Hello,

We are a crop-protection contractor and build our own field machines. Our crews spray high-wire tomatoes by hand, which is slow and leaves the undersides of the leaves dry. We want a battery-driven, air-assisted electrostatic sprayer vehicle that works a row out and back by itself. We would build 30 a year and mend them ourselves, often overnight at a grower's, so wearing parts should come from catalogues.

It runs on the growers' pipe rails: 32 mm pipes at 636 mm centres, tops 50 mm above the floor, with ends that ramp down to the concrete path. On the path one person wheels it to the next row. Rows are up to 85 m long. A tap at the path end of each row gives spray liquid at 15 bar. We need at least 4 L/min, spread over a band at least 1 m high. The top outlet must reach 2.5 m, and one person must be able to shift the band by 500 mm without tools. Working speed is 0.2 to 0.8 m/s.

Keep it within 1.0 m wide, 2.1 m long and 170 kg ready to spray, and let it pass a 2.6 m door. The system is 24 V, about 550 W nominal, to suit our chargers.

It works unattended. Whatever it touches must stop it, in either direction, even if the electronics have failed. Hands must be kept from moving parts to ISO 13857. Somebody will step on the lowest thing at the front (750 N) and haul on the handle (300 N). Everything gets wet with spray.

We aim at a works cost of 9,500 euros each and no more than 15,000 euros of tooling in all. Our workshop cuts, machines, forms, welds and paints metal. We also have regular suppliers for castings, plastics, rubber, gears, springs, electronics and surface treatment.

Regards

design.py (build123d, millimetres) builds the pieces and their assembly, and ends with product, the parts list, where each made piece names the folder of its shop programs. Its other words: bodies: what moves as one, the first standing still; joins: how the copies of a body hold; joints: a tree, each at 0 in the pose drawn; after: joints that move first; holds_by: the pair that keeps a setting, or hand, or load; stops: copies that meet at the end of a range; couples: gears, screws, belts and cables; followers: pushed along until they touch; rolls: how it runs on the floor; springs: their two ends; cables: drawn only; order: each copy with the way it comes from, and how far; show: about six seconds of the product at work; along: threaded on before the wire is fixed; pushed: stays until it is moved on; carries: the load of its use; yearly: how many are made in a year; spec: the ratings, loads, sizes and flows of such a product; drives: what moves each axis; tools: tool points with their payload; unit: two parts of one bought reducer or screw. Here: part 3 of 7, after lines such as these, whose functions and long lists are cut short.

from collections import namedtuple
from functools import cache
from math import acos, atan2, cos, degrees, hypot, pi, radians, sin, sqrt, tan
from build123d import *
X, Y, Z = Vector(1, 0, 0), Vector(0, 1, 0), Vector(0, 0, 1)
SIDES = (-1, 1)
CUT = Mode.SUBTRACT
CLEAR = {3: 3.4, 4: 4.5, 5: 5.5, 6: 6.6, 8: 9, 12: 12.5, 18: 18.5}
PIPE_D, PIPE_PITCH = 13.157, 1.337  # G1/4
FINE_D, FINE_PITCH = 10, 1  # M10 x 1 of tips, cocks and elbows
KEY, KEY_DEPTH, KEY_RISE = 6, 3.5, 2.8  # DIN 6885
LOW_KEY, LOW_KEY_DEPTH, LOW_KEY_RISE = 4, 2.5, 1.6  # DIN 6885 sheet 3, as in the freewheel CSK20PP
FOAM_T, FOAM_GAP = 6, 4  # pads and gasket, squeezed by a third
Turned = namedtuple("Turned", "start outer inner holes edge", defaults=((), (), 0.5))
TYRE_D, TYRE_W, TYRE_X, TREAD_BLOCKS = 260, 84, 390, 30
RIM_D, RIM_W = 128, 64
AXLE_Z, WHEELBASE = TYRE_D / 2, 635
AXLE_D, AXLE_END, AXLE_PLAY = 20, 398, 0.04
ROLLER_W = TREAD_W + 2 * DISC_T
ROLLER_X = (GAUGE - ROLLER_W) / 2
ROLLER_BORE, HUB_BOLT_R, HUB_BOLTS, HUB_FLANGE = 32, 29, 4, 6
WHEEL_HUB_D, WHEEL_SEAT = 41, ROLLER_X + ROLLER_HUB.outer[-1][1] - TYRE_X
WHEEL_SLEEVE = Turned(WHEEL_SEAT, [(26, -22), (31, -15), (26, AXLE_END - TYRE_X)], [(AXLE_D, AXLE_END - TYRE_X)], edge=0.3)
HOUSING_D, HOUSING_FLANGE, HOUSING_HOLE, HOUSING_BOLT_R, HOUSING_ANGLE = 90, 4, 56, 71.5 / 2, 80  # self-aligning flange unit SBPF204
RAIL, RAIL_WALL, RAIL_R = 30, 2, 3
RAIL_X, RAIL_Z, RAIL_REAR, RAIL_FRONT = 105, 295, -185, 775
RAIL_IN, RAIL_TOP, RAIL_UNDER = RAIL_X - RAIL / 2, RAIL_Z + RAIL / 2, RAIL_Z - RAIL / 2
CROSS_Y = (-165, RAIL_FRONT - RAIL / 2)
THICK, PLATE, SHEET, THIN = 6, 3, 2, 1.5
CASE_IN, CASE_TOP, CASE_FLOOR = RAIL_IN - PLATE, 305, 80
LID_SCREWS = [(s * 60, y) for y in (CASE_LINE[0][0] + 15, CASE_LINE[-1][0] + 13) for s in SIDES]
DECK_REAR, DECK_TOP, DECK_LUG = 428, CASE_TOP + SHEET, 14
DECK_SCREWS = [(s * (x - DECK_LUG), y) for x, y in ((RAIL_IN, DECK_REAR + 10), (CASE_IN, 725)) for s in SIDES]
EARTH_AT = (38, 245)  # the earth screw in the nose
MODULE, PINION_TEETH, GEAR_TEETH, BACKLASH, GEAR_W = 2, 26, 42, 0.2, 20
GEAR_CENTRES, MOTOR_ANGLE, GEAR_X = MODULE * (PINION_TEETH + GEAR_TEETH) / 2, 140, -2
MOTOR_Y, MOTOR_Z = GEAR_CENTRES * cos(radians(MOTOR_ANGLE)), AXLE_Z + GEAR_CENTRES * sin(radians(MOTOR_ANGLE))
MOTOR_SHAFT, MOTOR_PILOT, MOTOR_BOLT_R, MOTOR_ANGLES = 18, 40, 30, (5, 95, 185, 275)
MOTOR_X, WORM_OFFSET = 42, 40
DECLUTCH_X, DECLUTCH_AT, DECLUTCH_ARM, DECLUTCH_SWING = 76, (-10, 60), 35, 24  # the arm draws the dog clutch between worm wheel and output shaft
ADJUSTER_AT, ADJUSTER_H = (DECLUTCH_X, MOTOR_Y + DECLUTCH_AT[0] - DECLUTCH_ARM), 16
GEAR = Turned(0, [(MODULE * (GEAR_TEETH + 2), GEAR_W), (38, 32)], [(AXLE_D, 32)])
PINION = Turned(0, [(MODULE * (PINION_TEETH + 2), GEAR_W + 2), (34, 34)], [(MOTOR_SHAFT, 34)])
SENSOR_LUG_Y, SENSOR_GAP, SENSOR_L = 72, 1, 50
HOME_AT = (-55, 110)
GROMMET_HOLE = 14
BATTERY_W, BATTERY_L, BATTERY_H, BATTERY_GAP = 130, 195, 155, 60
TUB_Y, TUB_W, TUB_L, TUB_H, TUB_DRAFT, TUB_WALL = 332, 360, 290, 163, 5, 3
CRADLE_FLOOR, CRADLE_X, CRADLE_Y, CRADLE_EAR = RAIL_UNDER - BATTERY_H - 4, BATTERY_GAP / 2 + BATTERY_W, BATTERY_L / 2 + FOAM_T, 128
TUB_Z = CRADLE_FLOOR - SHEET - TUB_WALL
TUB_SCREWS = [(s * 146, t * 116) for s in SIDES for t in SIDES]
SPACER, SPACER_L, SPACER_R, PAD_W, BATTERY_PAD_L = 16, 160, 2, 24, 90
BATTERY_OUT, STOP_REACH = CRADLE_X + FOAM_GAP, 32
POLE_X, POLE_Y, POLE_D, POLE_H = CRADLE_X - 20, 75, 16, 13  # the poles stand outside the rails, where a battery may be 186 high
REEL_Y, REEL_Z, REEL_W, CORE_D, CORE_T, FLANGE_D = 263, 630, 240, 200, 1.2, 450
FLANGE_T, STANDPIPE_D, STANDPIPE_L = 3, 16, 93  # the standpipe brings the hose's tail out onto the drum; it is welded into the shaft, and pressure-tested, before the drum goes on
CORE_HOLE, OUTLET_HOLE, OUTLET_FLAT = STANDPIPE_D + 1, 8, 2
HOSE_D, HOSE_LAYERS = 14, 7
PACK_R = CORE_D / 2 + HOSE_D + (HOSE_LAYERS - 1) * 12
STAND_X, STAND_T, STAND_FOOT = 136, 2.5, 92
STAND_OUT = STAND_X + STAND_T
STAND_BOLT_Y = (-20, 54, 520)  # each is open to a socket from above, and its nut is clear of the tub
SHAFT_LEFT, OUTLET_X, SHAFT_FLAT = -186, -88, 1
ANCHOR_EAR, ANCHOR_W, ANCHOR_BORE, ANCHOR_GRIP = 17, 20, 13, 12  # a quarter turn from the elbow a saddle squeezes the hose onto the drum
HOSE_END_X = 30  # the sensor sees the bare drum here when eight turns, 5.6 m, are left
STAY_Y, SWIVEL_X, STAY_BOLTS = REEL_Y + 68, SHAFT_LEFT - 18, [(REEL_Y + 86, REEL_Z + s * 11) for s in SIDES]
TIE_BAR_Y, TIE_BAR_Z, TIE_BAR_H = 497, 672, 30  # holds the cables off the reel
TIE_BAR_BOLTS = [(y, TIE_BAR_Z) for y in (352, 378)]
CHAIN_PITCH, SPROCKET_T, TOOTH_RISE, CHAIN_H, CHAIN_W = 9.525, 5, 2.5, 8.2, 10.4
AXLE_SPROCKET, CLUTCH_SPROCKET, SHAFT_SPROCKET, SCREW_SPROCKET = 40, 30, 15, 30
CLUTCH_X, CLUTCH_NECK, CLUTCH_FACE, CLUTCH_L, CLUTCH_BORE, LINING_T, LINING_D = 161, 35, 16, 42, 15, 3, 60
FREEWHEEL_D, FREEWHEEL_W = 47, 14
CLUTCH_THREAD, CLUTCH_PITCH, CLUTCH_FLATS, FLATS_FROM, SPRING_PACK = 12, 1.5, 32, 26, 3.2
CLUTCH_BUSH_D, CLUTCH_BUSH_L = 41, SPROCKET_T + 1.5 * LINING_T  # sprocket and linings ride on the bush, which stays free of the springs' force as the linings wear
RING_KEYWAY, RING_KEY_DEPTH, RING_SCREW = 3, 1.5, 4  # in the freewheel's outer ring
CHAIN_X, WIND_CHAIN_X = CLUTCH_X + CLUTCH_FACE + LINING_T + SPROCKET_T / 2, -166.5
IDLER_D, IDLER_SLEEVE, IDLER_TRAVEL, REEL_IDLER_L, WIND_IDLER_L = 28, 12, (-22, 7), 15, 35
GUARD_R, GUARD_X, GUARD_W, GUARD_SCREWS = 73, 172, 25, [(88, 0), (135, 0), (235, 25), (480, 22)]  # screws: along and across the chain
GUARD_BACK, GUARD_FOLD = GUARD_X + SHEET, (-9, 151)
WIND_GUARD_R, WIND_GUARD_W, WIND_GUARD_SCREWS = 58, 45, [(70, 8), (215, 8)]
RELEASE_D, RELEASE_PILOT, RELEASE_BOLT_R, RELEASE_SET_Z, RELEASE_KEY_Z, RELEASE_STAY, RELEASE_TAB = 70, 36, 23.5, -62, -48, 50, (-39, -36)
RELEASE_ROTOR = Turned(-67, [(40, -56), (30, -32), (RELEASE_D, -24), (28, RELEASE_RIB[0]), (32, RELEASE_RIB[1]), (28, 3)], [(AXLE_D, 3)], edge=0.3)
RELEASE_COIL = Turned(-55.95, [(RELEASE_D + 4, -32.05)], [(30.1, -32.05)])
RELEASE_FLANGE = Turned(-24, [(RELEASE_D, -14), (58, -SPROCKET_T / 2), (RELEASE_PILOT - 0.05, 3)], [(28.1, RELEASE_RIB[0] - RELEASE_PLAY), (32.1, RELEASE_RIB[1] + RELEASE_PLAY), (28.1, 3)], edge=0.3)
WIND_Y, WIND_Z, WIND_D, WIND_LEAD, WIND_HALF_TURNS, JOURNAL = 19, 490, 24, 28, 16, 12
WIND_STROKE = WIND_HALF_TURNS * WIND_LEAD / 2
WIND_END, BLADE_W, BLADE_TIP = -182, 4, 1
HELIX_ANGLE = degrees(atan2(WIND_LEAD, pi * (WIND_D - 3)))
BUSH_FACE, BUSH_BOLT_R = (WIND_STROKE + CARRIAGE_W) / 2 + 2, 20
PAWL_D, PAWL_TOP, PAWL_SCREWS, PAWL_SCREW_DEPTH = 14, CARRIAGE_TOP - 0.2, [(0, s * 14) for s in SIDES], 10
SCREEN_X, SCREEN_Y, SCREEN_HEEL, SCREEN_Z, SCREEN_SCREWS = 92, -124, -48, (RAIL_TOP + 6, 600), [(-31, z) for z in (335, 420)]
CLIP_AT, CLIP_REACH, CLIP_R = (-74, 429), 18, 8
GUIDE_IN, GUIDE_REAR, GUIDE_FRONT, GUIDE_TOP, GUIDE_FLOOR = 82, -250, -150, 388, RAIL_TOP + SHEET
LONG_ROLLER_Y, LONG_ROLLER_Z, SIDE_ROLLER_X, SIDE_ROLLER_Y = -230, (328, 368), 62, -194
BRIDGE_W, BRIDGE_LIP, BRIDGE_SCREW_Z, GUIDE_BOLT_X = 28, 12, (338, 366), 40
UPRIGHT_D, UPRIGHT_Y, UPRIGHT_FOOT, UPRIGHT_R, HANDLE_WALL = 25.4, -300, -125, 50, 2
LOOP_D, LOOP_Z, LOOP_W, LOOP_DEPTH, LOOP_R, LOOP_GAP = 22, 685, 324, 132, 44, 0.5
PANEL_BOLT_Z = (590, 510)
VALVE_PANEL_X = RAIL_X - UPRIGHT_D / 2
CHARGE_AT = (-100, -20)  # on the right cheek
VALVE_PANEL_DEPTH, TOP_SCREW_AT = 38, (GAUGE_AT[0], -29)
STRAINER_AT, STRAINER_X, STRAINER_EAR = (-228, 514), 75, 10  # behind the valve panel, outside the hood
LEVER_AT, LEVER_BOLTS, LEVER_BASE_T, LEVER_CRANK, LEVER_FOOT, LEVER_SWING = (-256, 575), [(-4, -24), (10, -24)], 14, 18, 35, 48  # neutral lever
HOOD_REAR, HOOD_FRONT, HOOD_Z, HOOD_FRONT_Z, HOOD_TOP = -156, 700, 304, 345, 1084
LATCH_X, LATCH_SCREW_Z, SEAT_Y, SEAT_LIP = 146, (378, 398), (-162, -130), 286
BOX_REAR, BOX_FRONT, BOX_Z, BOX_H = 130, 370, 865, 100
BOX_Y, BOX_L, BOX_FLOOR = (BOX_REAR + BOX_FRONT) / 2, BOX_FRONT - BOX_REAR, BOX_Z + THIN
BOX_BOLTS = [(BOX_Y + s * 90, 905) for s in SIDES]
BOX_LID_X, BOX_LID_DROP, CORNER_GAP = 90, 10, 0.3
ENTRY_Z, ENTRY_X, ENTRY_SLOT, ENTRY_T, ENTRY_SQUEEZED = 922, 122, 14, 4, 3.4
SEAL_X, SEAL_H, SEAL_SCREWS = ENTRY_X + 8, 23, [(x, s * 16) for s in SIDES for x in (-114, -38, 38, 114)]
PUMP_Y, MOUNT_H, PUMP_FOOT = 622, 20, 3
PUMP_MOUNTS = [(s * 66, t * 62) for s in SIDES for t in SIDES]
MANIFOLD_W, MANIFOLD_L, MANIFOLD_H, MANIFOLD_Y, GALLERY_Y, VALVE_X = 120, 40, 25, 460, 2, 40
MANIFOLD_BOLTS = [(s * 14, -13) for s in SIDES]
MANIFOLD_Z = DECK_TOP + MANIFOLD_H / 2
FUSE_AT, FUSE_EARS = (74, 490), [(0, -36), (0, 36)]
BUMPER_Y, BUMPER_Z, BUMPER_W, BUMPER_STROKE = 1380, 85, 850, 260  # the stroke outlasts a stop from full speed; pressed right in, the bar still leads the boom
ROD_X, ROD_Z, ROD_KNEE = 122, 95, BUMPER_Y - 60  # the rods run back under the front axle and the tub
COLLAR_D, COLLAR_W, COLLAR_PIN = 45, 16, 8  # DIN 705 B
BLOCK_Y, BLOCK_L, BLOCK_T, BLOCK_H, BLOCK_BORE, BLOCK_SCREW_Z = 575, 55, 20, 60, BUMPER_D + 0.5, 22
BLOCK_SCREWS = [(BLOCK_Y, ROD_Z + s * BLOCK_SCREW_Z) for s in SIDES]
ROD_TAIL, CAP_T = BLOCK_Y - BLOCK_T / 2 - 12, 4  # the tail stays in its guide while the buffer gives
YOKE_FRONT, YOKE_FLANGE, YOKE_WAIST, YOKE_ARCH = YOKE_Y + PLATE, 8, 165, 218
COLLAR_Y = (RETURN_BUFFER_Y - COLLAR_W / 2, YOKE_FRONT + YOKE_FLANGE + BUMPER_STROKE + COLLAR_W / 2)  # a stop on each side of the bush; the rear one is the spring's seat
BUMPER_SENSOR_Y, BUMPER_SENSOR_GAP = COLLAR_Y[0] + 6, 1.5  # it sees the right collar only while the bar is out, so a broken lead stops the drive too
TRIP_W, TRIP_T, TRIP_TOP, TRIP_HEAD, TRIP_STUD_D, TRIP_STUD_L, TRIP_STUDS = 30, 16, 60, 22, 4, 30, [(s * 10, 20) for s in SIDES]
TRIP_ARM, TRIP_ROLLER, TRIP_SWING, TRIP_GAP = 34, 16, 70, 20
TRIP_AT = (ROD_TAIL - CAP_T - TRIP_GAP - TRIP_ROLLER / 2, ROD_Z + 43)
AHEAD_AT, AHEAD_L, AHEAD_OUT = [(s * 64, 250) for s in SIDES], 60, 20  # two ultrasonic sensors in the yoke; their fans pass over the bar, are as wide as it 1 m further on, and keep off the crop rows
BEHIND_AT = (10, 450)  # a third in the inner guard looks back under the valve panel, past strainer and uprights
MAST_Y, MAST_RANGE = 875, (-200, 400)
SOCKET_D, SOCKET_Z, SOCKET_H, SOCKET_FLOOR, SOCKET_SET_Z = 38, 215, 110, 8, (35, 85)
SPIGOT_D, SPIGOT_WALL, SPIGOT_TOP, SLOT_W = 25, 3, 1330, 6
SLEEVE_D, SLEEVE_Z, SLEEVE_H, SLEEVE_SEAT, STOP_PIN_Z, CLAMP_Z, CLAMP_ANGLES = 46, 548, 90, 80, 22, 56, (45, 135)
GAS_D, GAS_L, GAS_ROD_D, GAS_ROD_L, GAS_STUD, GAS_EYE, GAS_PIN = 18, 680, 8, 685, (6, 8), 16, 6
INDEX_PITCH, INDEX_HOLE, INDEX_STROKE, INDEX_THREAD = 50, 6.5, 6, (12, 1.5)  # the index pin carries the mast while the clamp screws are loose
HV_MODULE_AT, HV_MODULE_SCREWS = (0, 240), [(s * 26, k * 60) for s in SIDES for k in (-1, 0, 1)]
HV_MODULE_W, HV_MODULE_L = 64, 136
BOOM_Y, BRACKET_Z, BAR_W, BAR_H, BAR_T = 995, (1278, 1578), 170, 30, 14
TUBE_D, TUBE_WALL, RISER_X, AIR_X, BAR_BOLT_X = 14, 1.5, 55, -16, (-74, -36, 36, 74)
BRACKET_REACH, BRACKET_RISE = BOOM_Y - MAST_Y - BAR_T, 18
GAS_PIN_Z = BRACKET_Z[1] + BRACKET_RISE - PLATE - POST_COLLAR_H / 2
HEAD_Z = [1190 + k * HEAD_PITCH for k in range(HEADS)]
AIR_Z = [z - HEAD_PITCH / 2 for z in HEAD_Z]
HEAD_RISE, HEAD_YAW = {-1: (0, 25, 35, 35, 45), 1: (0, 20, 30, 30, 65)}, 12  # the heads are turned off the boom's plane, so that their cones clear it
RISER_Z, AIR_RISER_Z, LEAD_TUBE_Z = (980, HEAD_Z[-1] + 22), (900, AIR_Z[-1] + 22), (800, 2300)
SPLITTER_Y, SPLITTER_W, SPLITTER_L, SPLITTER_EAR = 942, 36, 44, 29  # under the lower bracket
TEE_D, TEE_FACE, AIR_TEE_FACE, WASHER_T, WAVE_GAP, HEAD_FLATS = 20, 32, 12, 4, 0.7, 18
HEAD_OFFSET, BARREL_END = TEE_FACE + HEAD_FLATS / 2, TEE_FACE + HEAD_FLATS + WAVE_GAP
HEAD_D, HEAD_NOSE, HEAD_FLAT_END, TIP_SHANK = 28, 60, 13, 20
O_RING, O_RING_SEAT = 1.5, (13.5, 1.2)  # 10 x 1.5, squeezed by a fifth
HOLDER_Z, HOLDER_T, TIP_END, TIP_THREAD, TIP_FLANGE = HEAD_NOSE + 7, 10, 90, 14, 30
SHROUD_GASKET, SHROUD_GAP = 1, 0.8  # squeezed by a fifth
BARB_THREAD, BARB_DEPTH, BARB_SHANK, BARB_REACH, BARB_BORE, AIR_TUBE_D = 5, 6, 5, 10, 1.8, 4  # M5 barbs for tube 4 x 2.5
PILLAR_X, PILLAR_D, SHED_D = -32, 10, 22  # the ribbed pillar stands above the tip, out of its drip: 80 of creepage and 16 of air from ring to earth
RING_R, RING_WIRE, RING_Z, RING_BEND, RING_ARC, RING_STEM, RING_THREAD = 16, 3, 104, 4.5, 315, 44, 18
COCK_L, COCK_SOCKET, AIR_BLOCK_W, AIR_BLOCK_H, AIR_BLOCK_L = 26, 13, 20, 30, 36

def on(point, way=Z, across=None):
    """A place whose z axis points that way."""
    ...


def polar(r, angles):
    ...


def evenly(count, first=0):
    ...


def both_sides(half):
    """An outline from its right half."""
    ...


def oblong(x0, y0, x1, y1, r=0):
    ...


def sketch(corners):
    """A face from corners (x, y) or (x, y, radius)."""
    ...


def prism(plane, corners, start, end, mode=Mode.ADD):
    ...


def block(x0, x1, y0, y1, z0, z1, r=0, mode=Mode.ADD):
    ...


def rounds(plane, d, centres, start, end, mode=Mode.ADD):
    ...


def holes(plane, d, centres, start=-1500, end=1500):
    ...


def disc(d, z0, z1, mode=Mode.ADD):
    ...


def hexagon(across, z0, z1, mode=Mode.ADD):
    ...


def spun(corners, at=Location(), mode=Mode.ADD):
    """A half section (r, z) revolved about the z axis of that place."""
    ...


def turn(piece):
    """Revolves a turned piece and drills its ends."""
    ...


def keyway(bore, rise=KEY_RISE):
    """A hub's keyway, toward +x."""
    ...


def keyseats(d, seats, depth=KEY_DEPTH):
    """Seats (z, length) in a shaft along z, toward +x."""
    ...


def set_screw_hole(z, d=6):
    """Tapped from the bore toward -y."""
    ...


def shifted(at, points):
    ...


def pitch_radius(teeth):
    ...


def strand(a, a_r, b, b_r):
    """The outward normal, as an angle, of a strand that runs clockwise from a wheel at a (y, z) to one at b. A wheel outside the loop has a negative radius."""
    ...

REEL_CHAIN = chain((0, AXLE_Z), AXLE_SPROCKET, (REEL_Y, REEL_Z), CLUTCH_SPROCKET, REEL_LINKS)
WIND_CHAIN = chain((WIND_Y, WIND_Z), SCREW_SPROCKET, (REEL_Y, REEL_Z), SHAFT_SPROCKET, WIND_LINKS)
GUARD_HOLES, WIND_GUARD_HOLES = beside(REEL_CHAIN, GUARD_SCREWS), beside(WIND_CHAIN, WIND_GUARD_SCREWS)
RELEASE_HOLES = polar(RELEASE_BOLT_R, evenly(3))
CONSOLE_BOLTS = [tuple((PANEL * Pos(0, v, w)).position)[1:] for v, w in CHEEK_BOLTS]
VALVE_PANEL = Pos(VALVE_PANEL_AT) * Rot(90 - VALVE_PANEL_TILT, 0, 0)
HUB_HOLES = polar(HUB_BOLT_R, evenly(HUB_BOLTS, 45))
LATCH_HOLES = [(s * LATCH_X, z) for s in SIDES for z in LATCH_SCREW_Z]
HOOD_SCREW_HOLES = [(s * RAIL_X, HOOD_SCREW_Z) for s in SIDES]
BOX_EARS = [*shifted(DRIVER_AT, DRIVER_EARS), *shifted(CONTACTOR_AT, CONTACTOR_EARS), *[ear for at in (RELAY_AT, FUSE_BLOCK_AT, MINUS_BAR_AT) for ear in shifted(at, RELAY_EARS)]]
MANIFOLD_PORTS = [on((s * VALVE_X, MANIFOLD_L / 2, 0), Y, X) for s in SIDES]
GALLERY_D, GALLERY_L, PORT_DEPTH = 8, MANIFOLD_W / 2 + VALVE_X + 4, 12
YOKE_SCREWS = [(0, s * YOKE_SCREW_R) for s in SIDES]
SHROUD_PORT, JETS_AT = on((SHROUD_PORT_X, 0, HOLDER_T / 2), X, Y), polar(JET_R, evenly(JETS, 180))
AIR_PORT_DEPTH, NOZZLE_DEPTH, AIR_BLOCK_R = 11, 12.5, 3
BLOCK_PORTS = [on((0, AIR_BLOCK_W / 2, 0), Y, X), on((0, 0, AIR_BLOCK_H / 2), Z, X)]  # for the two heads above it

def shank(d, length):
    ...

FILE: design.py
def make_hose_clip():
    with BuildPart() as p:
        block(-CLIP_REACH, 9, -7.5, 7.5, 0, THIN)
        rounds(Plane.XZ, 2 * CLIP_R - 1, [(-CLIP_REACH, CLIP_R)], -7.5, 7.5)
        holes(Plane.XZ, 10, [(-CLIP_REACH, CLIP_R)])
        holes(Plane.XY, CLEAR[6], [(0, 0)])
    return p.part


def make_tub_plug():
    with BuildPart() as p:
        spun([(0, -7), (4, -7), (5.4, -TUB_WALL - 0.8), (4.95, -TUB_WALL - 0.3), (4.95, 0), (7, 0), (6, 2.5, 2), (0, 2.5)])
    return p.part


def make_cable_adjuster():
    with BuildPart() as p:
        hexagon(8, 0, ADJUSTER_H)
        shank(6, 20)
        holes(Plane.XY, 2.4, [(0, 0)])
    return p.part


@cache
def make_grommet(bore, wall=SHEET):
    with BuildPart() as p:
        turn(Turned(-wall - 2, [(16, -wall), (GROMMET_HOLE, 0), (17, 2)], [(bore, 2)]))
    return p.part


def make_o_ring(bore):
    with BuildPart() as p:
        Torus((bore + O_RING) / 2, O_RING / 2)
    return p.part


CLAMP_L = 11


@cache
def make_hose_clamp(tail, d):
    with BuildPart() as p:
        turn(Turned(-CLAMP_L, [(d, 0)], [(tail, 0)]))
    return p.part


def make_gland():
    with BuildPart() as p:
        hexagon(15, 0, 3.5)
        spun([(0, -8), (6, -8), (6, 5.5), (8.4, 5.5), (8.4, 17, 4), (6, 22), (0, 22)])
        disc(6.8, -8, 22, CUT)
    return p.part


def make_rail_cap():
    inside = RAIL / 2 - RAIL_WALL + 0.3
    with BuildPart() as p:
        block(-RAIL / 2, RAIL / 2, -RAIL / 2, RAIL / 2, 0, 4, RAIL_R)
        block(-inside, inside, -inside, inside, -12, 0, 2)
    return p.part


def make_tube_cap(d, wall):
    with BuildPart() as p:
        turn(Turned(-12, [(d - 2 * wall + 0.8, 0), (d, CAP_T)], edge=1.5))
    return p.part


@cache
def make_hand_screw(d, length):
    """Star grip to DIN 6336."""
    with BuildPart() as p:
        spun([(0, 0), (d, 0), (d, 1.2 * d), (2 * d, 1.4 * d), (2 * d, 2.6 * d, 3), (0, 2.6 * d)])
        holes(Plane.XY, d, polar(2.15 * d, evenly(7)))
        shank(d, length)
    return p.part


# Bought units


@cache
def make_tyre():
    r, w = TYRE_D / 2, TYRE_W / 2
    wall = [(52, 28), (65, 28), (70, w - 4, 6), (95, w + 0.6, 60), (r, w - 5, 20)]
    with BuildPart() as p:
        spun([*wall, *[(c[0], -c[1], *c[2:]) for c in reversed(wall)]])
        for z in (-18, 0, 18):
            spun(oblong(r - 3.5, z - 1.5, r + 1, z + 1.5), mode=CUT)
        for z, length, lean, stagger in ((-29, 26, 15, 0), (-9, 20, -28, 0.5), (9, 20, 28, 0), (29, 26, -15, 0.5)):
            deep = 8 if abs(z) > 20 else 3
            with Locations(*[Rot(0, 0, a) * Pos(r, 0, z) * Rot(lean, 0, 0) for a in evenly(TREAD_BLOCKS, stagger * 360 / TREAD_BLOCKS)]):
                Box(2 * deep, 4, length, mode=CUT)
    return p.part


@cache
def pressed_rim():
    w = RIM_W / 2
    half = [(44, 1.5, 4), (50, 12), (50, w - 2, 5), (RIM_D / 2, w - 2), (RIM_D / 2, 28), (52, 28)]
    with BuildPart() as p:
        spun([(0, 1.5), *half, *[(c[0], -c[1], *c[2:]) for c in reversed(half)], (0, -1.5)])
        rounds(Plane.XY, 10, polar(32, evenly(4, 45)), -6, 6)
        rounds(Plane((-48, 0, 10), z_dir=(1, 0, 1.3)), 7, [(0, 0)], 0, 24)  # valve
    return p.part


def make_rim():
    back, face = ROLLER_X + ROLLER_W - TYRE_X, AXLE_END - TYRE_X
    with BuildPart() as p:
        add(pressed_rim())
        disc(34, back, face)
        disc(AXLE_D, back, face, CUT)
        keyway(AXLE_D)
    return p.part


def make_front_rim():
    (d, rib_start), (rib_d, rib_end), (_, end) = WHEEL_SLEEVE.outer
    with BuildPart() as p:
        add(pressed_rim())
        disc(WHEEL_HUB_D, WHEEL_SEAT + 2, end - 1.5)
        disc(d + 0.1, WHEEL_SEAT, end, CUT)
        disc(rib_d + 0.1, rib_start - 0.05, rib_end + 0.05, CUT)
    return p.part


def make_wheel_sleeve():
    with BuildPart() as p:
        turn(WHEEL_SLEEVE)
    return p.part


def pivot(at, swing=0):
    """The spindle of a bought lever, with its stop vane; with a swing, the room for them in the unit's case."""
    gap, mode = (0.05, CUT) if swing else (0, Mode.ADD)
    rounds(Plane(at), 10 + 2 * gap, [(0, 0)], -12 - gap, 0, mode)
    prism(Plane(at), [(0, 0), *polar(9.5 if swing else 8.5, (-swing, (30 - swing) / 2, 30))], -9 - gap, gap - 5, mode)


MOTOR_AXIS, MOTOR_END, BRAKE_END = MOTOR_X - CASE_IN, 178, 212
DECLUTCH = on((DECLUTCH_X - 2 - CASE_IN, *DECLUTCH_AT), X, Y)


def make_gear_motor():
    with BuildPart() as p:
        for d, start, end in ((MOTOR_PILOT, 0, 2.5), (78, -9, 0), (96, -81, -9)):
            rounds(Plane.YZ, d, [(0, 0)], start, end)
        for d, start, end in ((56, -45, 48), (80, 48, MOTOR_END), (72, MOTOR_END, BRAKE_END)):
            rounds(Plane.XZ, d, [(MOTOR_AXIS, WORM_OFFSET)], -end, -start)
        block(MOTOR_AXIS - 14, MOTOR_AXIS + 14, 130, 160, WORM_OFFSET, WORM_OFFSET + 44, 3)  # motor terminals
        block(MOTOR_AXIS - 36, MOTOR_AXIS - 20, 186, 204, WORM_OFFSET, WORM_OFFSET + 30, 2)  # brake terminals
        rounds(Plane(DECLUTCH), 24, [(0, 0)], -24, -0.2)
        pivot(DECLUTCH, DECLUTCH_SWING)
        holes(Plane.YZ, MOTOR_SHAFT + 0.2, [(0, 0)], -81, -40)
        holes(Plane.YZ, 6, polar(MOTOR_BOLT_R, MOTOR_ANGLES), -12, 0)
    return p.part


def make_motor_shaft():
    with BuildPart() as p:
        turn(Turned(-46, [(MOTOR_SHAFT, PINION.outer[-1][1])]))
        keyseats(MOTOR_SHAFT, [(17, 20)])
    return p.part


def make_declutch_arm():
    with BuildPart() as p:
        prism(Plane.XY, [(9, -9, 6), (9, 9, 6), (-DECLUTCH_ARM - 5, 4, 3), (-DECLUTCH_ARM - 5, -4, 3)], 0, 4)
        pivot(Location())
    return p.part


LEVER_FACE, LEVER_T = LEVER_BASE_T + 0.2, 6


def make_lever_base():
    with BuildPart() as p:
        block(-16, 16, -LEVER_FOOT, 14, 0, LEVER_BASE_T, 5)
        block(-LEVER_CRANK - 6, 8 - LEVER_CRANK, -LEVER_FOOT, 8 - LEVER_FOOT, 0, LEVER_FACE + LEVER_T + 3)
        holes(Plane.XZ, 2.4, [(-LEVER_CRANK, LEVER_FACE + LEVER_T / 2)])
        holes(Plane.XY, CLEAR[5], LEVER_BOLTS)
        pivot(Pos(0, 0, LEVER_FACE), LEVER_SWING)
    return p.part


def make_neutral_lever():
    with BuildPart() as p:
        prism(Plane.XY, [(10, -10, 8), (8, 72, 6), (-8, 72, 6), (-8, 5, 4), (-LEVER_CRANK - 4, 5, 3), (-LEVER_CRANK - 4, -5, 3)], 0, LEVER_T)
        pivot(Location())
    return p.part


TRIP_FACE = TRIP_HEAD + 0.2


def make_bumper_switch():
    with BuildPart() as p:
        block(-TRIP_W / 2, TRIP_W / 2, 10, TRIP_TOP, 0, TRIP_T, 2)
        block(-12, 12, -12, 12, 0, TRIP_HEAD, 3)
        holes(Plane.XY, CLEAR[4], TRIP_STUDS)
        pivot(Pos(0, 0, TRIP_FACE), TRIP_SWING)
    return p.part


def make_trip_lever():
    with BuildPart() as p:
        prism(Plane.XY, both_sides([(5, -TRIP_ARM - 5, 4), (8, 8, 7)]), 0, 4)
        rounds(Plane.XY, TRIP_ROLLER, [(0, -TRIP_ARM)], 4, 14)
        pivot(Location())
    return p.part


INDEX_NOSE = SPIGOT_D / 2 - SPIGOT_WALL + INDEX_STROKE - SLEEVE_D / 2


def make_index_body():
    with BuildPart() as p:
        disc(INDEX_THREAD[0], INDEX_NOSE, 0)
        hexagon(14, 0, 16)
        disc(6.05, INDEX_NOSE, 16, CUT)
        disc(8.6, 2, 5 + INDEX_STROKE, CUT)
    return p.part


def make_index_pin():
    with BuildPart() as p:
        turn(Turned(INDEX_NOSE - INDEX_STROKE, [(6, 2), (8.5, 5), (6, 16), (14, 26), (25, 34)]))
    return p.part


def make_gas_cylinder():
    with BuildPart() as p:
        turn(Turned(-GAS_STUD[1], [(GAS_STUD[0], 0), (GAS_D, GAS_L)], edge=1))
        disc(GAS_ROD_D + 0.1, 20, GAS_L, CUT)
    return p.part


def make_gas_rod():
    with BuildPart() as p:
        turn(Turned(-GAS_ROD_L, [(GAS_ROD_D, 0), GAS_STUD]))
    return p.part


def make_gas_eye():
    with BuildPart() as p:
        disc(10, 0, GAS_EYE - 4)
        rounds(Plane.XZ, 14, [(0, GAS_EYE)], -4, 4)
        holes(Plane.XZ, GAS_PIN + 0.2, [(0, GAS_EYE)])
        disc(GAS_STUD[0], 0, GAS_STUD[1] + 2, CUT)
    return p.part


def make_sensor(d=12, length=SENSOR_L):
    with BuildPart() as p:
        turn(Turned(-length, [(d, 0)]))
    return p.part


def sprocket(teeth, bore, hub=None):
    r, step = pitch_radius(teeth), 360 / teeth
    with BuildPart() as p:
        gaps = [polar(radius, [a + step * share])[0] for a in evenly(teeth) for radius, share in ((r + TOOTH_RISE, 0.07), (r - 3.2, 0.32), (r - 3.2, 0.68), (r + TOOTH_RISE, 0.93))]
        prism(Plane.XY, [(*g, 2.5 if k % 4 in (1, 2) else 0) for k, g in enumerate(gaps)], -SPROCKET_T / 2, SPROCKET_T / 2)
        if hub:
            disc(hub[0], 0, hub[1])
            set_screw_hole(hub[1] - 6)
        disc(bore, -10, 40, CUT)
    return p.part


SMALL_HUB = (34, 14.5)


def make_axle_sprocket():
    with BuildPart() as p:
        add(sprocket(AXLE_SPROCKET, RELEASE_PILOT))
        holes(Plane.XY, CLEAR[5], RELEASE_HOLES)
    return p.part


def make_release_rotor():
    with BuildPart() as p:
        turn(RELEASE_ROTOR)
        keyway(AXLE_D)
        set_screw_hole(RELEASE_SET_Z)
    return p.part


def make_release_coil():
    """It rides on the rotor, and its fork keeps it from turning."""
    with BuildPart() as p:
        turn(RELEASE_COIL)
        block(RELEASE_D / 2 - 4, RELEASE_STAY + 6, -11, 11, *RELEASE_TAB, 2)
        block(RELEASE_STAY - 7, RELEASE_STAY + 14, -5.25, 5.25, *RELEASE_TAB, 5, CUT)
    return p.part


def make_release_flange():
    with BuildPart() as p:
        turn(RELEASE_FLANGE)
        holes(Plane.XY, 5, RELEASE_HOLES, -SPROCKET_T / 2 - 10, 0)
    return p.part


def make_clutch_sprocket():
    return sprocket(CLUTCH_SPROCKET, CLUTCH_BUSH_D)


def make_shaft_sprocket():
    return sprocket(SHAFT_SPROCKET, AXLE_D, SMALL_HUB)


def make_screw_sprocket():
    return sprocket(SCREW_SPROCKET, JOURNAL, SMALL_HUB)


def make_chain(run):
    wheels = run[:3]
    normals = [strand(*wheels[k - 1], *wheels[k]) for k in range(3)]

    def loop(rise):
        arcs = []
        for (centre, r), coming, going in zip(wheels, normals, normals[1:] + normals[:1]):
            wrap = (going - coming) % 360 - 360 * (r > 0)
            arcs.append(shifted(centre, polar(r + rise, [coming, coming + wrap / 2, going])))
        return Plane.YZ * Face(Wire([edge for k, arc in enumerate(arcs) for edge in (Edge.make_line(arcs[k - 1][2], arc[0]), Edge.make_three_point_arc(*arc))]))

    with BuildPart() as p:
        extrude(loop(CHAIN_H / 2), amount=CHAIN_W / 2, both=True)
        extrude(loop(-CHAIN_H / 2), amount=CHAIN_W / 2, both=True, mode=CUT)
        extrude(loop(TOOTH_RISE), amount=SPROCKET_T / 2 + 0.3, both=True, mode=CUT)
    return p.part


def make_freewheel():
    with BuildPart() as p:
        turn(Turned(0, [(FREEWHEEL_D, FREEWHEEL_W)], [(AXLE_D, FREEWHEEL_W)]))
        keyway(AXLE_D, LOW_KEY_RISE)
        block(-RING_KEYWAY / 2, RING_KEYWAY / 2, -FREEWHEEL_D, RING_KEY_DEPTH - FREEWHEEL_D / 2, 0, FREEWHEEL_W, mode=CUT)
    return p.part


def make_disc_spring():
    with BuildPart() as p:
        spun([(30.75, 0), (30.75, 2.8), (17.75, SPRING_PACK), (17.75, SPRING_PACK - 2.8)])
    return p.part


def make_slotted_nut():
    with BuildPart() as p:
        turn(Turned(0, [(44, 1.5), (52, 8)], [(CLUTCH_NECK, 8)]))
        with PolarLocations(26, 4):
            Box(4, 5, 20, mode=CUT)
    return p.part


def make_wind_screw():
    """Right- and left-hand grooves that run into each other at both ends."""
    shoulder = BUSH_FACE - 0.5
    with BuildPart() as p:
        turn(Turned(WIND_END, [(JOURNAL - 0.04, -shoulder), (WIND_D, shoulder), (JOURNAL - 0.04, STAND_OUT + 6)]))
        block(JOURNAL / 2 - SHAFT_FLAT, JOURNAL, -JOURNAL, JOURNAL, WIND_END, WIND_CHAIN_X - 4, mode=CUT)
        for left in (False, True):
            groove = Solid.sweep(Plane.XZ * sketch(oblong(9, -2.5, 13, 2.5)), Edge.make_helix(WIND_LEAD, WIND_LEAD / 2, 10, lefthand=left), is_frenet=True)
            for k in range(WIND_HALF_TURNS):
                add(Pos(0, 0, (k * WIND_LEAD - WIND_STROKE) / 2) * Rot(0, 0, 180 * k) * groove, mode=CUT)
        for s in SIDES:  # the pawl swings over here
            rounds(Plane.YZ, 7, [(0, s * (WIND_STROKE / 2 - 1.5))], 9, WIND_D, CUT)
    return p.part


def make_pawl():
    """A swivelling shank with a crescent blade that straddles the screw's core; it is twice as long as the gap at a crossing."""
    r, neck = PAWL_D / 2 - 0.1, WIND_D / 2 + 0.2
    with BuildPart() as p:
        prism(Plane.XY.rotated((0, 0, HELIX_ANGLE)), both_sides([(BLADE_TIP / 2, -r), (BLADE_W / 2, 0, 10), (BLADE_TIP / 2, r)]), 7.5, neck)
        holes(Plane.YZ, 19, [(0, 0)])
        turn(Turned(neck, [(PAWL_D - 0.1, PAWL_TOP)], edge=0))
    return p.part


def make_hose_coil():
    turns = REEL_W // HOSE_D
    edge = turns * HOSE_D / 2
    ridges = [c for z in [k * HOSE_D - edge for k in range(turns)] for c in ((PACK_R - 5, z), (PACK_R, z + 3, 5), (PACK_R, z + HOSE_D - 3, 5))]
    with BuildPart() as p:
        spun([(CORE_D / 2 + 0.25, -edge), *ridges, (PACK_R - 5, edge), (CORE_D / 2 + 0.25, edge)])
        for angles, half in ((range(-120, 9, 16), 10), (range(-98, -81, 8), ANCHOR_EAR + 9)):  # the turns lie round the elbow, the hose's end and its anchor
            prism(Plane.XY, [(0, 0), *polar(CORE_D / 2 + 27, angles)], OUTLET_X - half, OUTLET_X + half, CUT)
    return p.part


def make_hose_stopper():
    with BuildPart() as p:
        Sphere(18)
        disc(HOSE_D, -20, 20, CUT)
    return p.part


ELBOW_RISE, ELBOW_REACH, ELBOW_THREAD, ELBOW_TAIL = 10, 30, 7, 9


def make_hose_elbow():
    with BuildPart() as p:
        disc(FINE_D, -ELBOW_THREAD, 0)
        block(-7, 7, -7, 7, 0, 18, 2)
        rounds(Plane.YZ, ELBOW_TAIL, [(0, ELBOW_RISE)], 0, ELBOW_REACH)
        disc(6, -ELBOW_THREAD, ELBOW_RISE + 3, CUT)
        holes(Plane.YZ, 6, [(0, ELBOW_RISE)], 0, ELBOW_REACH)
    return p.part


def make_hose_anchor():
    r, out = ANCHOR_BORE / 2, ANCHOR_BORE / 2 + SHEET
    with BuildPart() as p:
        prism(Plane.XZ, both_sides([(ANCHOR_EAR + 7, 0), (ANCHOR_EAR + 7, SHEET), (out, SHEET, 1), (out, ANCHOR_GRIP + SHEET, out - 1)]), -ANCHOR_W / 2, ANCHOR_W / 2)
        prism(Plane.XZ, both_sides([(r, 0), (r, ANCHOR_GRIP, r - 1)]), -ANCHOR_W, ANCHOR_W, CUT)
        holes(Plane.XY, CLEAR[5], [(s * ANCHOR_EAR, 0) for s in SIDES])
    return p.part


EARTH_BAND, EARTH_POST = 6, 8


def make_earth_clamp(pipe):
    with BuildPart() as p:
        disc(pipe + 2, -EARTH_BAND / 2, EARTH_BAND / 2)
        block(0, pipe / 2 + EARTH_POST, -3.5, 3.5, -EARTH_BAND / 2, EARTH_BAND / 2, 1)
        holes(Plane.XY, pipe, [(0, 0)])
    return p.part


def make_swivel_spindle():
    with BuildPart() as p:
        disc(PIPE_D, -10, 0)
        hexagon(17, 0, 8)
        disc(12, 8, 14)
        disc(16, 11, 14)
        disc(7, -10, 14, CUT)
    return p.part


SWIVEL_REACH, SWIVEL_ARM = 92, 12


def make_swivel_body():
    port = SHAFT_LEFT - SWIVEL_X
    with BuildPart() as p:
        turn(Turned(8.2, [(28, 28)], edge=1))
        for d, reach in ((SWIVEL_ARM, STAY_Y - REEL_Y + 8), (7.2, SWIVEL_REACH)):
            rounds(Plane.YZ, d, [(0, port)], 0, reach)
        disc(12.1, 0, 22, CUT)
        disc(16.1, 10.95, 14.05, CUT)
        holes(Plane.YZ, 5, [(0, port)], 0, SWIVEL_REACH)
    return p.part


STRAINER_REACH = 44


def make_strainer():
    """Its bowl hangs down and unscrews by hand."""
    stand_off = RAIL_X - PLATE / 2 - STRAINER_X
    with BuildPart() as p:
        block(-STRAINER_EAR - 8, STRAINER_EAR + 8, -10, 10, 0, 16, 3)
        for d, start, end in ((40, -14, 12), (36, -62, -14), (20, -70, -62)):
            rounds(Plane.XZ, d, [(0, stand_off)], start, end)
        for d, reach in ((16, 26), (7.2, STRAINER_REACH)):
            rounds(Plane.YZ, d, [(0, stand_off)], -reach, reach)
        holes(Plane.YZ, 5, [(0, stand_off)])
        holes(Plane.XY, 5, [(s * STRAINER_EAR, 0) for s in SIDES], 0, 10)
    return p.part


def make_drag_plunger():
    with BuildPart() as p:
        turn(Turned(0, [(9, 6), (12, 30)]))
        hexagon(5, 26, 30, CUT)
    return p.part


def make_battery():
    w, l, pole = BATTERY_W / 2, BATTERY_L / 2, POLE_X - (BATTERY_GAP + BATTERY_W) / 2
    with BuildPart() as p:
        block(-w, w, -l, l, 0, BATTERY_H, 5)
        fillet(p.faces().sort_by(Axis.Z)[0].edges(), 3)
        rounds(Plane.XY, POLE_D, [(pole, s * POLE_Y) for s in SIDES], BATTERY_H, BATTERY_H + POLE_H)
    return p.part


BOOT_LEAD_Z = 8


def make_pole_boot():
    with BuildPart() as p:
        spun([(0, 0), (11, 0), (11, POLE_H + 6, 4), (0, POLE_H + 6)])
        rounds(Plane.YZ, 10, [(0, BOOT_LEAD_Z)], 0, 22)
        disc(POLE_D - 0.6, 0, POLE_H + 2, CUT)
        holes(Plane.YZ, 6, [(0, BOOT_LEAD_Z)], 0, 22)
    return p.part


PUMP_AXIS, PUMP_HEAD, PUMP_OUTLET = 56, (80, 156), 134


def make_air_pump():
    x, z = PUMP_HEAD
    with BuildPart() as p:
        for d, start, end in ((96, -112, 46), (104, 46, 114), (44, 114, 134)):  # motor, crankcase, inlet filter
            rounds(Plane.YZ, d, [(0, PUMP_AXIS)], start, end)
        for foot, ear in PUMP_MOUNTS[1::2]:
            block(foot - 11, foot + 11, -ear - 9, ear + 9, 0, PUMP_FOOT, 4)
            block(foot - 11, foot + 11, -36, 36, 0, 30)
        rounds(Plane.XY, 52, [(x, 0)], PUMP_AXIS, z)
        for fin in range(4):
            rounds(Plane.XY, 68, [(x, 0)], 114 + 8 * fin, 117 + 8 * fin)
        block(x - 32, x + 32, -32, 32, z - 10, z + 10, 8)
        rounds(Plane.XY, 14, [(x, 14)], z, z + 34)  # relief valve
        rounds(Plane.YZ, 7.2, [(0, z)], x, PUMP_OUTLET)
        block(-100, -70, -14, 14, PUMP_AXIS, PUMP_AXIS + 56, 3)  # terminals
        holes(Plane.XY, CLEAR[6], PUMP_MOUNTS, 0, PUMP_FOOT)
    return p.part


def make_rubber_mount():
    with BuildPart() as p:
        turn(Turned(-10, [(6, 0), (20, MOUNT_H), (6, MOUNT_H + 11)]))
    return p.part


VALVE_REACH, COIL_AT, COIL_TOP, TAIL_REACH = 60, 21, 64, 26


def make_solenoid_valve():
    with BuildPart() as p:
        block(-12, 12, -12, 12, 0, 40, 2)
        disc(PIPE_D, 1 - PORT_DEPTH, 0)
        disc(7.2, 40, VALVE_REACH)
        rounds(Plane.XZ, 30, [(0, COIL_AT)], 8 - COIL_TOP, -12)
        rounds(Plane.XZ, 14, [(0, COIL_AT)], -COIL_TOP, -12)
        disc(5, -PORT_DEPTH, VALVE_REACH, CUT)
    return p.part


def make_hose_tail():
    with BuildPart() as p:
        disc(PIPE_D, 1 - PORT_DEPTH, 0)
        hexagon(17, 0, 6)
        disc(7.2, 6, TAIL_REACH)
        disc(5, -PORT_DEPTH, TAIL_REACH, CUT)
    return p.part


UNIT_H, EAR_T = 28, 3


def make_unit(w, l, ear):
    """A cased electric unit with two screw ears."""
    with BuildPart() as p:
        block(-w / 2, w / 2, -l / 2, l / 2, 0, UNIT_H, 3)
        block(-7, 7, -ear - 6, ear + 6, 0, EAR_T, 4)
        holes(Plane.XY, CLEAR[4], [(0, s * ear) for s in SIDES])
    return p.part


def make_charger_module():
    with BuildPart() as p:
        block(-HV_MODULE_W / 2, HV_MODULE_W / 2, -HV_MODULE_L / 2, HV_MODULE_L / 2, 0, UNIT_H, 3)
        holes(Plane.XY, 4, HV_MODULE_SCREWS, 0, 9)
    return p.part


DEVICE_DEPTH = 30


def make_button_body():
    with BuildPart() as p:
        turn(Turned(-DEVICE_DEPTH, [(20, -14), (22, 0), (29, 7)], edge=0.8))
    return p.part


def make_button_head(d, h):
    with BuildPart() as p:
        spun([(0, 7), (9, 7), (9, h - 8), (d / 2, h - 8), (d / 2, h - 1, 4), (0, h)] if d > 24 else [(0, 7), (d / 2, 7), (d / 2, h, 1.5), (0, h)])
    return p.part


def make_meter():
    with BuildPart() as p:
        turn(Turned(-DEVICE_DEPTH, [(30, 0), (40, 4)], edge=1))
        disc(34, 2.5, 4, CUT)
        with PolarLocations(12, 7, 30, 120, endpoint=True):
            Box(5, 2.4, 7)
    return p.part


def make_potentiometer(wall):
    with BuildPart() as p:
        turn(Turned(-DEVICE_DEPTH + 4, [(18, -wall), (10, 7), (6, 18)]))
    return p.part


def make_knob():
    with BuildPart() as p:
        turn(Turned(5.5, [(25, 9), (20, 21)], edge=1))
        holes(Plane.XY, 3, polar(10.7, evenly(10)), 9, 21)
        disc(11, 5.5, 7.5, CUT)
        disc(5.9, 5.5, 18, CUT)
    return p.part


def make_toggle(wall):
    with BuildPart() as p:
        block(-8, 8, -7, 7, -22, -wall, 1)
        disc(12, -wall, 9)
        spun([(0, 0), (1.8, 0), (2.8, 19, 2.4), (0, 19)], Pos(0, 0, 7) * Rot(-8, 0, 0))
    return p.part


TAIL_DEPTH, GAUGE_REACH, COCK_REACH = 36, 19, 28


def make_gauge():
    with BuildPart() as p:
        turn(Turned(-TAIL_DEPTH - 7, [(14, -24), (42, 0), (52, 7)], edge=1))
        disc(44, 3, 7, CUT)
        rounds(Plane.YZ, 7.2, [(0, -TAIL_DEPTH)], -GAUGE_REACH, GAUGE_REACH)
        holes(Plane.YZ, 5, [(0, -TAIL_DEPTH)])
        disc(5, 3, 5.5)
        prism(Plane.XY, [(3, -7), (5, -5), (-10, 15)], 4.5, 5.5)  # needle
    return p.part


def make_gauge_dial():
    with BuildPart() as p:
        disc(44, 3, 4)
        disc(5, 3, 4, CUT)
        with Locations((0, 0, 4)), PolarLocations(18, 11, -45, 270, endpoint=True):
            Box(5, 0.8, 0.8, mode=CUT)
    return p.part


def make_main_cock():
    with BuildPart() as p:
        block(-12, 12, -10, 10, -TAIL_DEPTH - 10, -THIN, 3)
        disc(12, -THIN, 8)
        block(-3, 3, -3, 3, 8, 16)
        disc(3, 10, 16, CUT)
        rounds(Plane.YZ, 7.2, [(0, -TAIL_DEPTH)], -COCK_REACH, COCK_REACH)
        holes(Plane.YZ, 5, [(0, -TAIL_DEPTH)])
    return p.part


def make_cock_lever():
    with BuildPart() as p:
        prism(Plane.XY, both_sides([(8, -16, 6), (8, 6), (4, 28, 3)]), 9, 19)
        block(-3, 3, -3, 3, 9, 16, mode=CUT)
        disc(CLEAR[3], 16, 19, CUT)
        disc(6.5, 17.5, 19, CUT)
    return p.part


def make_charge_socket():
    with BuildPart() as p:
        turn(Turned(-16, [(16, 0), (21, 5)]))
        holes(Plane.XY, 3, polar(4, evenly(3)), -6, 5)
    return p.part


def make_latch_base():
    low, high = (z - HOOD_Z for z in LATCH_SCREW_Z)
    with BuildPart() as p:
        block(-9, 9, low - 26, high + 8, 0, THIN, 4)
        block(-5, 5, low - 22, low - 10, THIN, 9)
        holes(Plane.XY, CLEAR[4], [(0, low), (0, high)])
    return p.part


def make_latch_claw():
    low, lip, out = LATCH_SCREW_Z[0] - HOOD_Z, SEAT_LIP - HOOD_Z, HOOD_REAR - SEAT_Y[0]
    with BuildPart() as p:
        prism(Plane.YZ, [(low - 48, 5), (low - 8, 2), (low - 8, 13, 5), (low - 48, 10, 2)], -8, 8)
        block(-5, 5, low - 22, low - 10, 0, 9, mode=CUT)
        prism(Plane.YZ, [(low - 40, out), (lip, out), (lip, 2), (lip - 2, 2), (lip - 2, out + 2, 2), (low - 40, out + 2)], -4, 4)
    return p.part


def make_lamp():
    with BuildPart() as p:
        spun([(0, -24), (11, -24), (11, 0), (23, 0), (23, 5), (20, 5), (19, 30, 14), (0, 30)])
    return p.part


TIP_SHOULDER = TIP_END - 4


def make_spray_tip():
    with BuildPart() as p:
        turn(Turned(HEAD_NOSE - TIP_SHANK, [(FINE_D, HEAD_NOSE), (TIP_FLANGE, HOLDER_Z), (TIP_THREAD, TIP_SHOULDER), (9, TIP_END)], [(4, TIP_END - 3), (1, TIP_END)]))
    return p.part


LUG_T, LUG_REACH = 0.6, 10


@cache
def make_lug(d):
    """A ring terminal for that screw."""
    with BuildPart() as p:
        block(-d - 0.3, d + LUG_REACH, -d - 0.3, d + 0.3, 0, LUG_T, 2)
        rounds(Plane.YZ, 3.6, [(0, 2)], d + 3, d + LUG_REACH)
        disc(d + 0.2, 0, LUG_T, CUT)
    return p.part


def make_air_cock():
    with BuildPart() as p:
        hexagon(15, 0, COCK_L)
        disc(FINE_D, COCK_L, COCK_L + AIR_PORT_DEPTH - 1)
        rounds(Plane.XZ, 8, [(0, 17)], -12, 0)
        disc(FINE_D, 0, COCK_SOCKET, CUT)
        disc(4, 0, COCK_L + AIR_PORT_DEPTH, CUT)
    return p.part

def make_air_barb():
    with BuildPart() as p:
        spun([(0, -BARB_SHANK), (BARB_THREAD / 2 - 0.5, -BARB_SHANK), (BARB_THREAD / 2, 0.5 - BARB_SHANK), (BARB_THREAD / 2, 0), (1.35, 0), (1.35, 7), (1.7, 7), (1.2, BARB_REACH), (0, BARB_REACH)])
        hexagon(7, 0, 3)
        holes(Plane.XY, BARB_BORE, [(0, 0)])
    return p.part


def make_air_lever():
    with BuildPart() as p:
        prism(Plane.XY, [(-6, 12), (6, 12), (8, 22), (4, 40, 4), (-20, 40, 5), (-20, 26, 4)], 12, 22)
    return p.part


# Where the copies stand. The z axis of a screw, nut or other small part points the way it comes from.


def across(x, y, z, side=1, toward=Z):
    """A place on a cross shaft, facing that side; keyways point toward."""
    return on((x, y, z), X * side, toward)


def on_face(face, points, z=0):
    return [face * Pos(u, v, z) for u, v in points]


def level(points, z, way=1):
    return [on((x, y, z), Z * way, X) for x, y in points]


def sideways(points, x, way):
    return [across(x, y, z, way) for y, z in points]


def behind(places, grip):
    """The far side of a grip, where the nut sits."""
    return [at * Pos(0, 0, -grip) * Rot(180, 0, 0) for at in places]


def raised(places, z):
    return [at * Pos(0, 0, z) for at in places]


def set_screw_at(hub, z, r, length):
    return hub * on((0, -r - length, z), -Y, X)


def key_at(shaft, z, d=AXLE_D, depth=KEY_DEPTH):
    return shaft * Pos(d / 2 - depth, 0, z)


def yz(angle):
    return Vector(0, cos(radians(angle)), sin(radians(angle)))


AXLES = [across(0, y, AXLE_Z) for y in (0, WHEELBASE)]
REEL, WIND = across(0, REEL_Y, REEL_Z), across(0, WIND_Y, WIND_Z)
CORNERS = [(s, y) for y in (0, WHEELBASE) for s in SIDES]
HOUSINGS = [across(s * x, y, z, s, yz(HOUSING_ANGLE)) for x, y, z in ((RAIL_IN, 0, AXLE_Z), (RAIL_IN, WHEELBASE, AXLE_Z), (STAND_OUT, REEL_Y, REEL_Z)) for s in SIDES]
FIT_BOLTS, FRONT_BOLTS, REEL_BOLTS = ([at for h in HOUSINGS[k:k + 2] for at in on_face(h, polar(HOUSING_BOLT_R, evenly(3)), HOUSING_FLANGE)] for k in (0, 2, 4))
FIT_WASHERS = behind(FIT_BOLTS, HOUSING_FLANGE + PLATE)
MOTOR_AT, ADJUSTER = Pos(CASE_IN, MOTOR_Y, MOTOR_Z), Pos(*ADJUSTER_AT, CASE_TOP + THIN)
ROLLERS = [across(s * ROLLER_X, y, AXLE_Z, s) for s, y in CORNERS]
WHEELS = [across(s * TYRE_X, y, AXLE_Z, s) for s, y in CORNERS]
ROLLER_BOLTS = [at for r in ROLLERS for at in behind(on_face(r, HUB_HOLES), HUB_FLANGE)]
GEAR_AT = across(GEAR_X, 0, AXLE_Z, -1)
PINION_AT = across(GEAR_X + 1, MOTOR_Y, MOTOR_Z, -1, yz(MOTOR_ANGLE + 180 + (MOTOR_ANGLE - 90) * GEAR_TEETH / PINION_TEETH + 180 / PINION_TEETH))
SENSOR_X = GEAR_X - GEAR_W / 2
SENSORS = [on((SENSOR_X, GEAR.outer[0][0] / 2 + SENSOR_GAP, AXLE_Z), -Y, X), on((*HOME_AT, CASE_FLOOR - 10), -Z, X), across(ROD_X - COLLAR_D / 2 - BUMPER_SENSOR_GAP, BUMPER_SENSOR_Y, ROD_Z),
           on((HOSE_END_X, TIE_BAR_Y - 10, TIE_BAR_Z), -Y, X)]
SENSOR_NUTS = [on((SENSOR_X, SENSOR_LUG_Y - PLATE, AXLE_Z), -Y, X), on((*HOME_AT, CASE_FLOOR), -Z, X), across(RAIL_IN, BUMPER_SENSOR_Y, ROD_Z), on((HOSE_END_X, TIE_BAR_Y, TIE_BAR_Z), -Y, X)]
EARTH = on((EARTH_AT[0], RAIL_FRONT, EARTH_AT[1]), Y, -Z)
AHEAD, BEHIND = [on((x, YOKE_FRONT, z), Y, -Z) for x, z in AHEAD_AT], [on((BEHIND_AT[0], SCREEN_Y, BEHIND_AT[1]), -Y, X)]
DECK_SEATS = [on((x, y, DECK_TOP), Z, -Y) for x, y in DECK_SCREWS]
LID_SEATS = level(LID_SCREWS, CASE_TOP + THIN)
RELEASE, RELEASE_POST = across(CHAIN_X, 0, AXLE_Z), across(GUARD_X, RELEASE_STAY, AXLE_Z, -1)
GUARD_FACE, WIND_GUARD_FACE = GUARD_BACK + GUARD_W + THIN, -STAND_OUT - WIND_GUARD_W - THIN
BAYS = [Pos(0, TUB_Y, 0) * Rot(0, 0, 90 - 90 * s) for s in SIDES]
BOOTS = [on((s * POLE_X, TUB_Y + t * POLE_Y, CRADLE_FLOOR + BATTERY_H), Z, Y * t) for t in SIDES for s in SIDES]
STOP_PADS = [bay * at for bay in raised(BAYS, CRADLE_FLOOR) for at in (across(BATTERY_OUT, 0, 26), Pos(BATTERY_OUT - STOP_REACH + PAD_W / 2, 0, BATTERY_H + FOAM_GAP))]
TUB_SEATS = level(shifted((0, TUB_Y), TUB_SCREWS), TUB_Z, -1)
STAND_BOLTS = level([(s * RAIL_X, y) for s in SIDES for y in STAND_BOLT_Y], RAIL_TOP + STAND_T)
REEL_HUBS = [across(s * REEL_W / 2, REEL_Y, REEL_Z, s) for s in SIDES]
CLUTCH = REEL * Pos(0, 0, CLUTCH_X)
SHAFT_SPROCKET_AT, SCREW_SPROCKET_AT = across(WIND_CHAIN_X, REEL_Y, REEL_Z, -1, Y), across(WIND_CHAIN_X, WIND_Y, WIND_Z, -1, Y)
BUSHES = [across(s * STAND_OUT, WIND_Y, WIND_Z, s, Y) for s in SIDES]
BUSH_BOLTS = [at for b in BUSHES for at in on_face(b, polar(BUSH_BOLT_R, evenly(2)), 4)]
IDLERS = [across(GUARD_BACK, *REEL_CHAIN.idler[0]), across(-STAND_OUT, *WIND_CHAIN.idler[0], -1)]
IDLER_ENDS = [at * Pos(0, 0, length) for at, length in zip(IDLERS, (REEL_IDLER_L, WIND_IDLER_L))]
IDLER_BACKS = [*behind(IDLERS[:1], PLATE), *behind(IDLERS[1:], STAND_T)]
GUARD_POSTS, WIND_GUARD_POSTS = sideways(GUARD_HOLES[2:], STAND_OUT, 1), sideways(WIND_GUARD_HOLES, -STAND_OUT, -1)
TIE_BAR_SEATS = [at for s in SIDES for at in sideways(TIE_BAR_BOLTS, s * (STAND_OUT + SHEET), s)]
STRAINER, LEVER = across(RAIL_X - PLATE / 2, *STRAINER_AT, -1, Y), across(RAIL_X + PLATE / 2, *LEVER_AT, 1, Y)
LEVER_SEATS = on_face(LEVER, LEVER_BOLTS, LEVER_BASE_T)
SCREEN_SEATS, CLIP = [at for s in SIDES for at in sideways(SCREEN_SCREWS, s * STAND_OUT, s)], on((CLIP_AT[0], SCREEN_Y, CLIP_AT[1]), -Y, X)
SWIVEL = across(SHAFT_LEFT, REEL_Y, REEL_Z, -1, Y)
ELBOW = on((OUTLET_X, REEL_Y, REEL_Z + AXLE_D / 2 - OUTLET_FLAT + STANDPIPE_L), Z, Y)
ANCHOR = on((OUTLET_X, REEL_Y + CORE_D / 2, REEL_Z), Y, X)
ANCHOR_SEATS = on_face(ANCHOR, [(s * ANCHOR_EAR, 0) for s in SIDES], SHEET)
ELBOW_EARTH, SWIVEL_EARTH = ELBOW * across(11, 0, ELBOW_RISE), on((SWIVEL_X, REEL_Y + 40, REEL_Z), Y, -Z)
PUMP = Pos(0, PUMP_Y, DECK_TOP + MOUNT_H)
MANIFOLD = Pos(0, MANIFOLD_Y, MANIFOLD_Z)
VALVES = [MANIFOLD * port * Rot(0, 0, 180) for port in MANIFOLD_PORTS]
FUSE_SEATS = level(shifted(FUSE_AT, FUSE_EARS), DECK_TOP + EAR_T)
MANIFOLD_SEATS = on_face(MANIFOLD, MANIFOLD_BOLTS, MANIFOLD_H / 2)
BOX_SEATS = [at for s in SIDES for at in sideways(BOX_BOLTS, s * STAND_OUT, s)]
BOX_LID_SEATS = [on((s * BOX_LID_X, BOX_Y + t * (BOX_L / 2 + THIN), BOX_Z + BOX_H - BOX_LID_DROP), Y * t, X) for t in SIDES for s in SIDES]
UNIT_SEATS = level(BOX_EARS, BOX_FLOOR + EAR_T)
SEAL_FRAMES = [on((0, BOX_Y + s * (BOX_L / 2 + ENTRY_SQUEEZED), ENTRY_Z), Y * s, X) for s in SIDES]
SEAL_SEATS = [at for frame in SEAL_FRAMES for at in on_face(frame, SEAL_SCREWS, PLATE)]
GUIDE_BOLTS = level([(s * GUIDE_BOLT_X, CROSS_Y[0]) for s in SIDES], GUIDE_FLOOR)
LONG_PINS = [across(-GUIDE_IN, LONG_ROLLER_Y, z) for z in LONG_ROLLER_Z]
SIDE_PINS = level([(s * SIDE_ROLLER_X, SIDE_ROLLER_Y) for s in SIDES], GUIDE_FLOOR)
BRIDGE_SEATS = [across(s * (GUIDE_IN + 2 * SHEET), SIDE_ROLLER_Y, z, s) for s in SIDES for z in BRIDGE_SCREW_Z]
PANEL_BOLTS = [across(s * (RAIL_X + UPRIGHT_D / 2), UPRIGHT_Y, z, s) for s in SIDES for z in PANEL_BOLT_Z]
TAB_AT = Pos(LOOP_R - LOOP_W / 2, UPRIGHT_Y - LOOP_R, LOOP_Z) * Rot(0, 0, 135) * Pos(LOOP_R, 0, 0)
CHARGE = VALVE_PANEL * across(VALVE_PANEL_X, *CHARGE_AT)
TOP_SCREW = VALVE_PANEL * on((TOP_SCREW_AT[0], 0, TOP_SCREW_AT[1]), Y, X)
CONSOLE_SEATS = [at for s in SIDES for at in sideways(CONSOLE_BOLTS, s * STAND_OUT, s)]
LATCHES = [on((s * LATCH_X, HOOD_REAR, HOOD_Z), -Y, X) for s in SIDES]
LATCH_SEATS = [on((x, HOOD_REAR - THIN, z), -Y, X) for x, z in LATCH_HOLES]
HOOD_SEATS = [on((x, HOOD_FRONT, z), Y, X) for x, z in HOOD_SCREW_HOLES]
COLLARS = [on((s * ROD_X, y, ROD_Z), -Y, X * s) for y in COLLAR_Y for s in SIDES]
YOKE_BUSHES = [on((s * ROD_X, YOKE_FRONT, ROD_Z), Y, X) for s in SIDES]
YOKE_SEATS = [at for bush in YOKE_BUSHES for at in on_face(bush, YOKE_SCREWS, YOKE_FLANGE)]
BLOCK_SEATS = [at for s in SIDES for at in sideways(BLOCK_SCREWS, s * (RAIL_IN + BLOCK_L), s)]
BUMPER, TRIP = Pos(0, BUMPER_Y, BUMPER_Z), across(RAIL_IN, *TRIP_AT, 1, Y)
TRIP_SEATS = on_face(TRIP, TRIP_STUDS, TRIP_T)
SOCKET_AT, SLEEVE_AT = Pos(0, MAST_Y, SOCKET_Z) * Rot(0, 0, 180), Pos(0, MAST_Y, SLEEVE_Z)
INDEX = SLEEVE_AT * across(-SLEEVE_D / 2, 0, STOP_PIN_Z, -1)
GAS_TOP = Pos(0, MAST_Y, GAS_PIN_Z - GAS_EYE)
SPLITTER = on((0, SPLITTER_Y, BRACKET_Z[0] + BRACKET_RISE - PLATE), -Z, Y)
SPLITTER_SEATS = on_face(SPLITTER, [(0, s * SPLITTER_EAR) for s in SIDES], EAR_T)
RISERS = [(-RISER_X, RISER_Z), (RISER_X, RISER_Z), (AIR_X, AIR_RISER_Z)]
TEES = [Pos(s * RISER_X, BOOM_Y, z) * Rot(0, 0, HEAD_YAW) * on((0, 0, 0), Y * -s, X * s) for s in SIDES for z in HEAD_Z]
HEAD_AT = [tee * Pos(0, 0, HEAD_OFFSET) * Rot(0, 0, -rise) * on((0, 0, 0), -X, -Y) for tee, rise in zip(TEES, (*HEAD_RISE[-1], *HEAD_RISE[1]))]
STEMS = [at * on((PILLAR_X - PILLAR_D / 2, 0, RING_Z), -X, -Y) for at in HEAD_AT]
AIR_TEES = [on((AIR_X, BOOM_Y, z), -Y, X) for z in AIR_Z]
AIR_BLOCKS = raised(AIR_TEES, AIR_TEE_FACE + COCK_L + AIR_BLOCK_H / 2)
HOLDERS = raised(HEAD_AT, HOLDER_Z + SHROUD_GAP)
HEAD_BARBS, BLOCK_BARBS = [at * SHROUD_PORT for at in HOLDERS], [at * port for port in BLOCK_PORTS for at in AIR_BLOCKS]
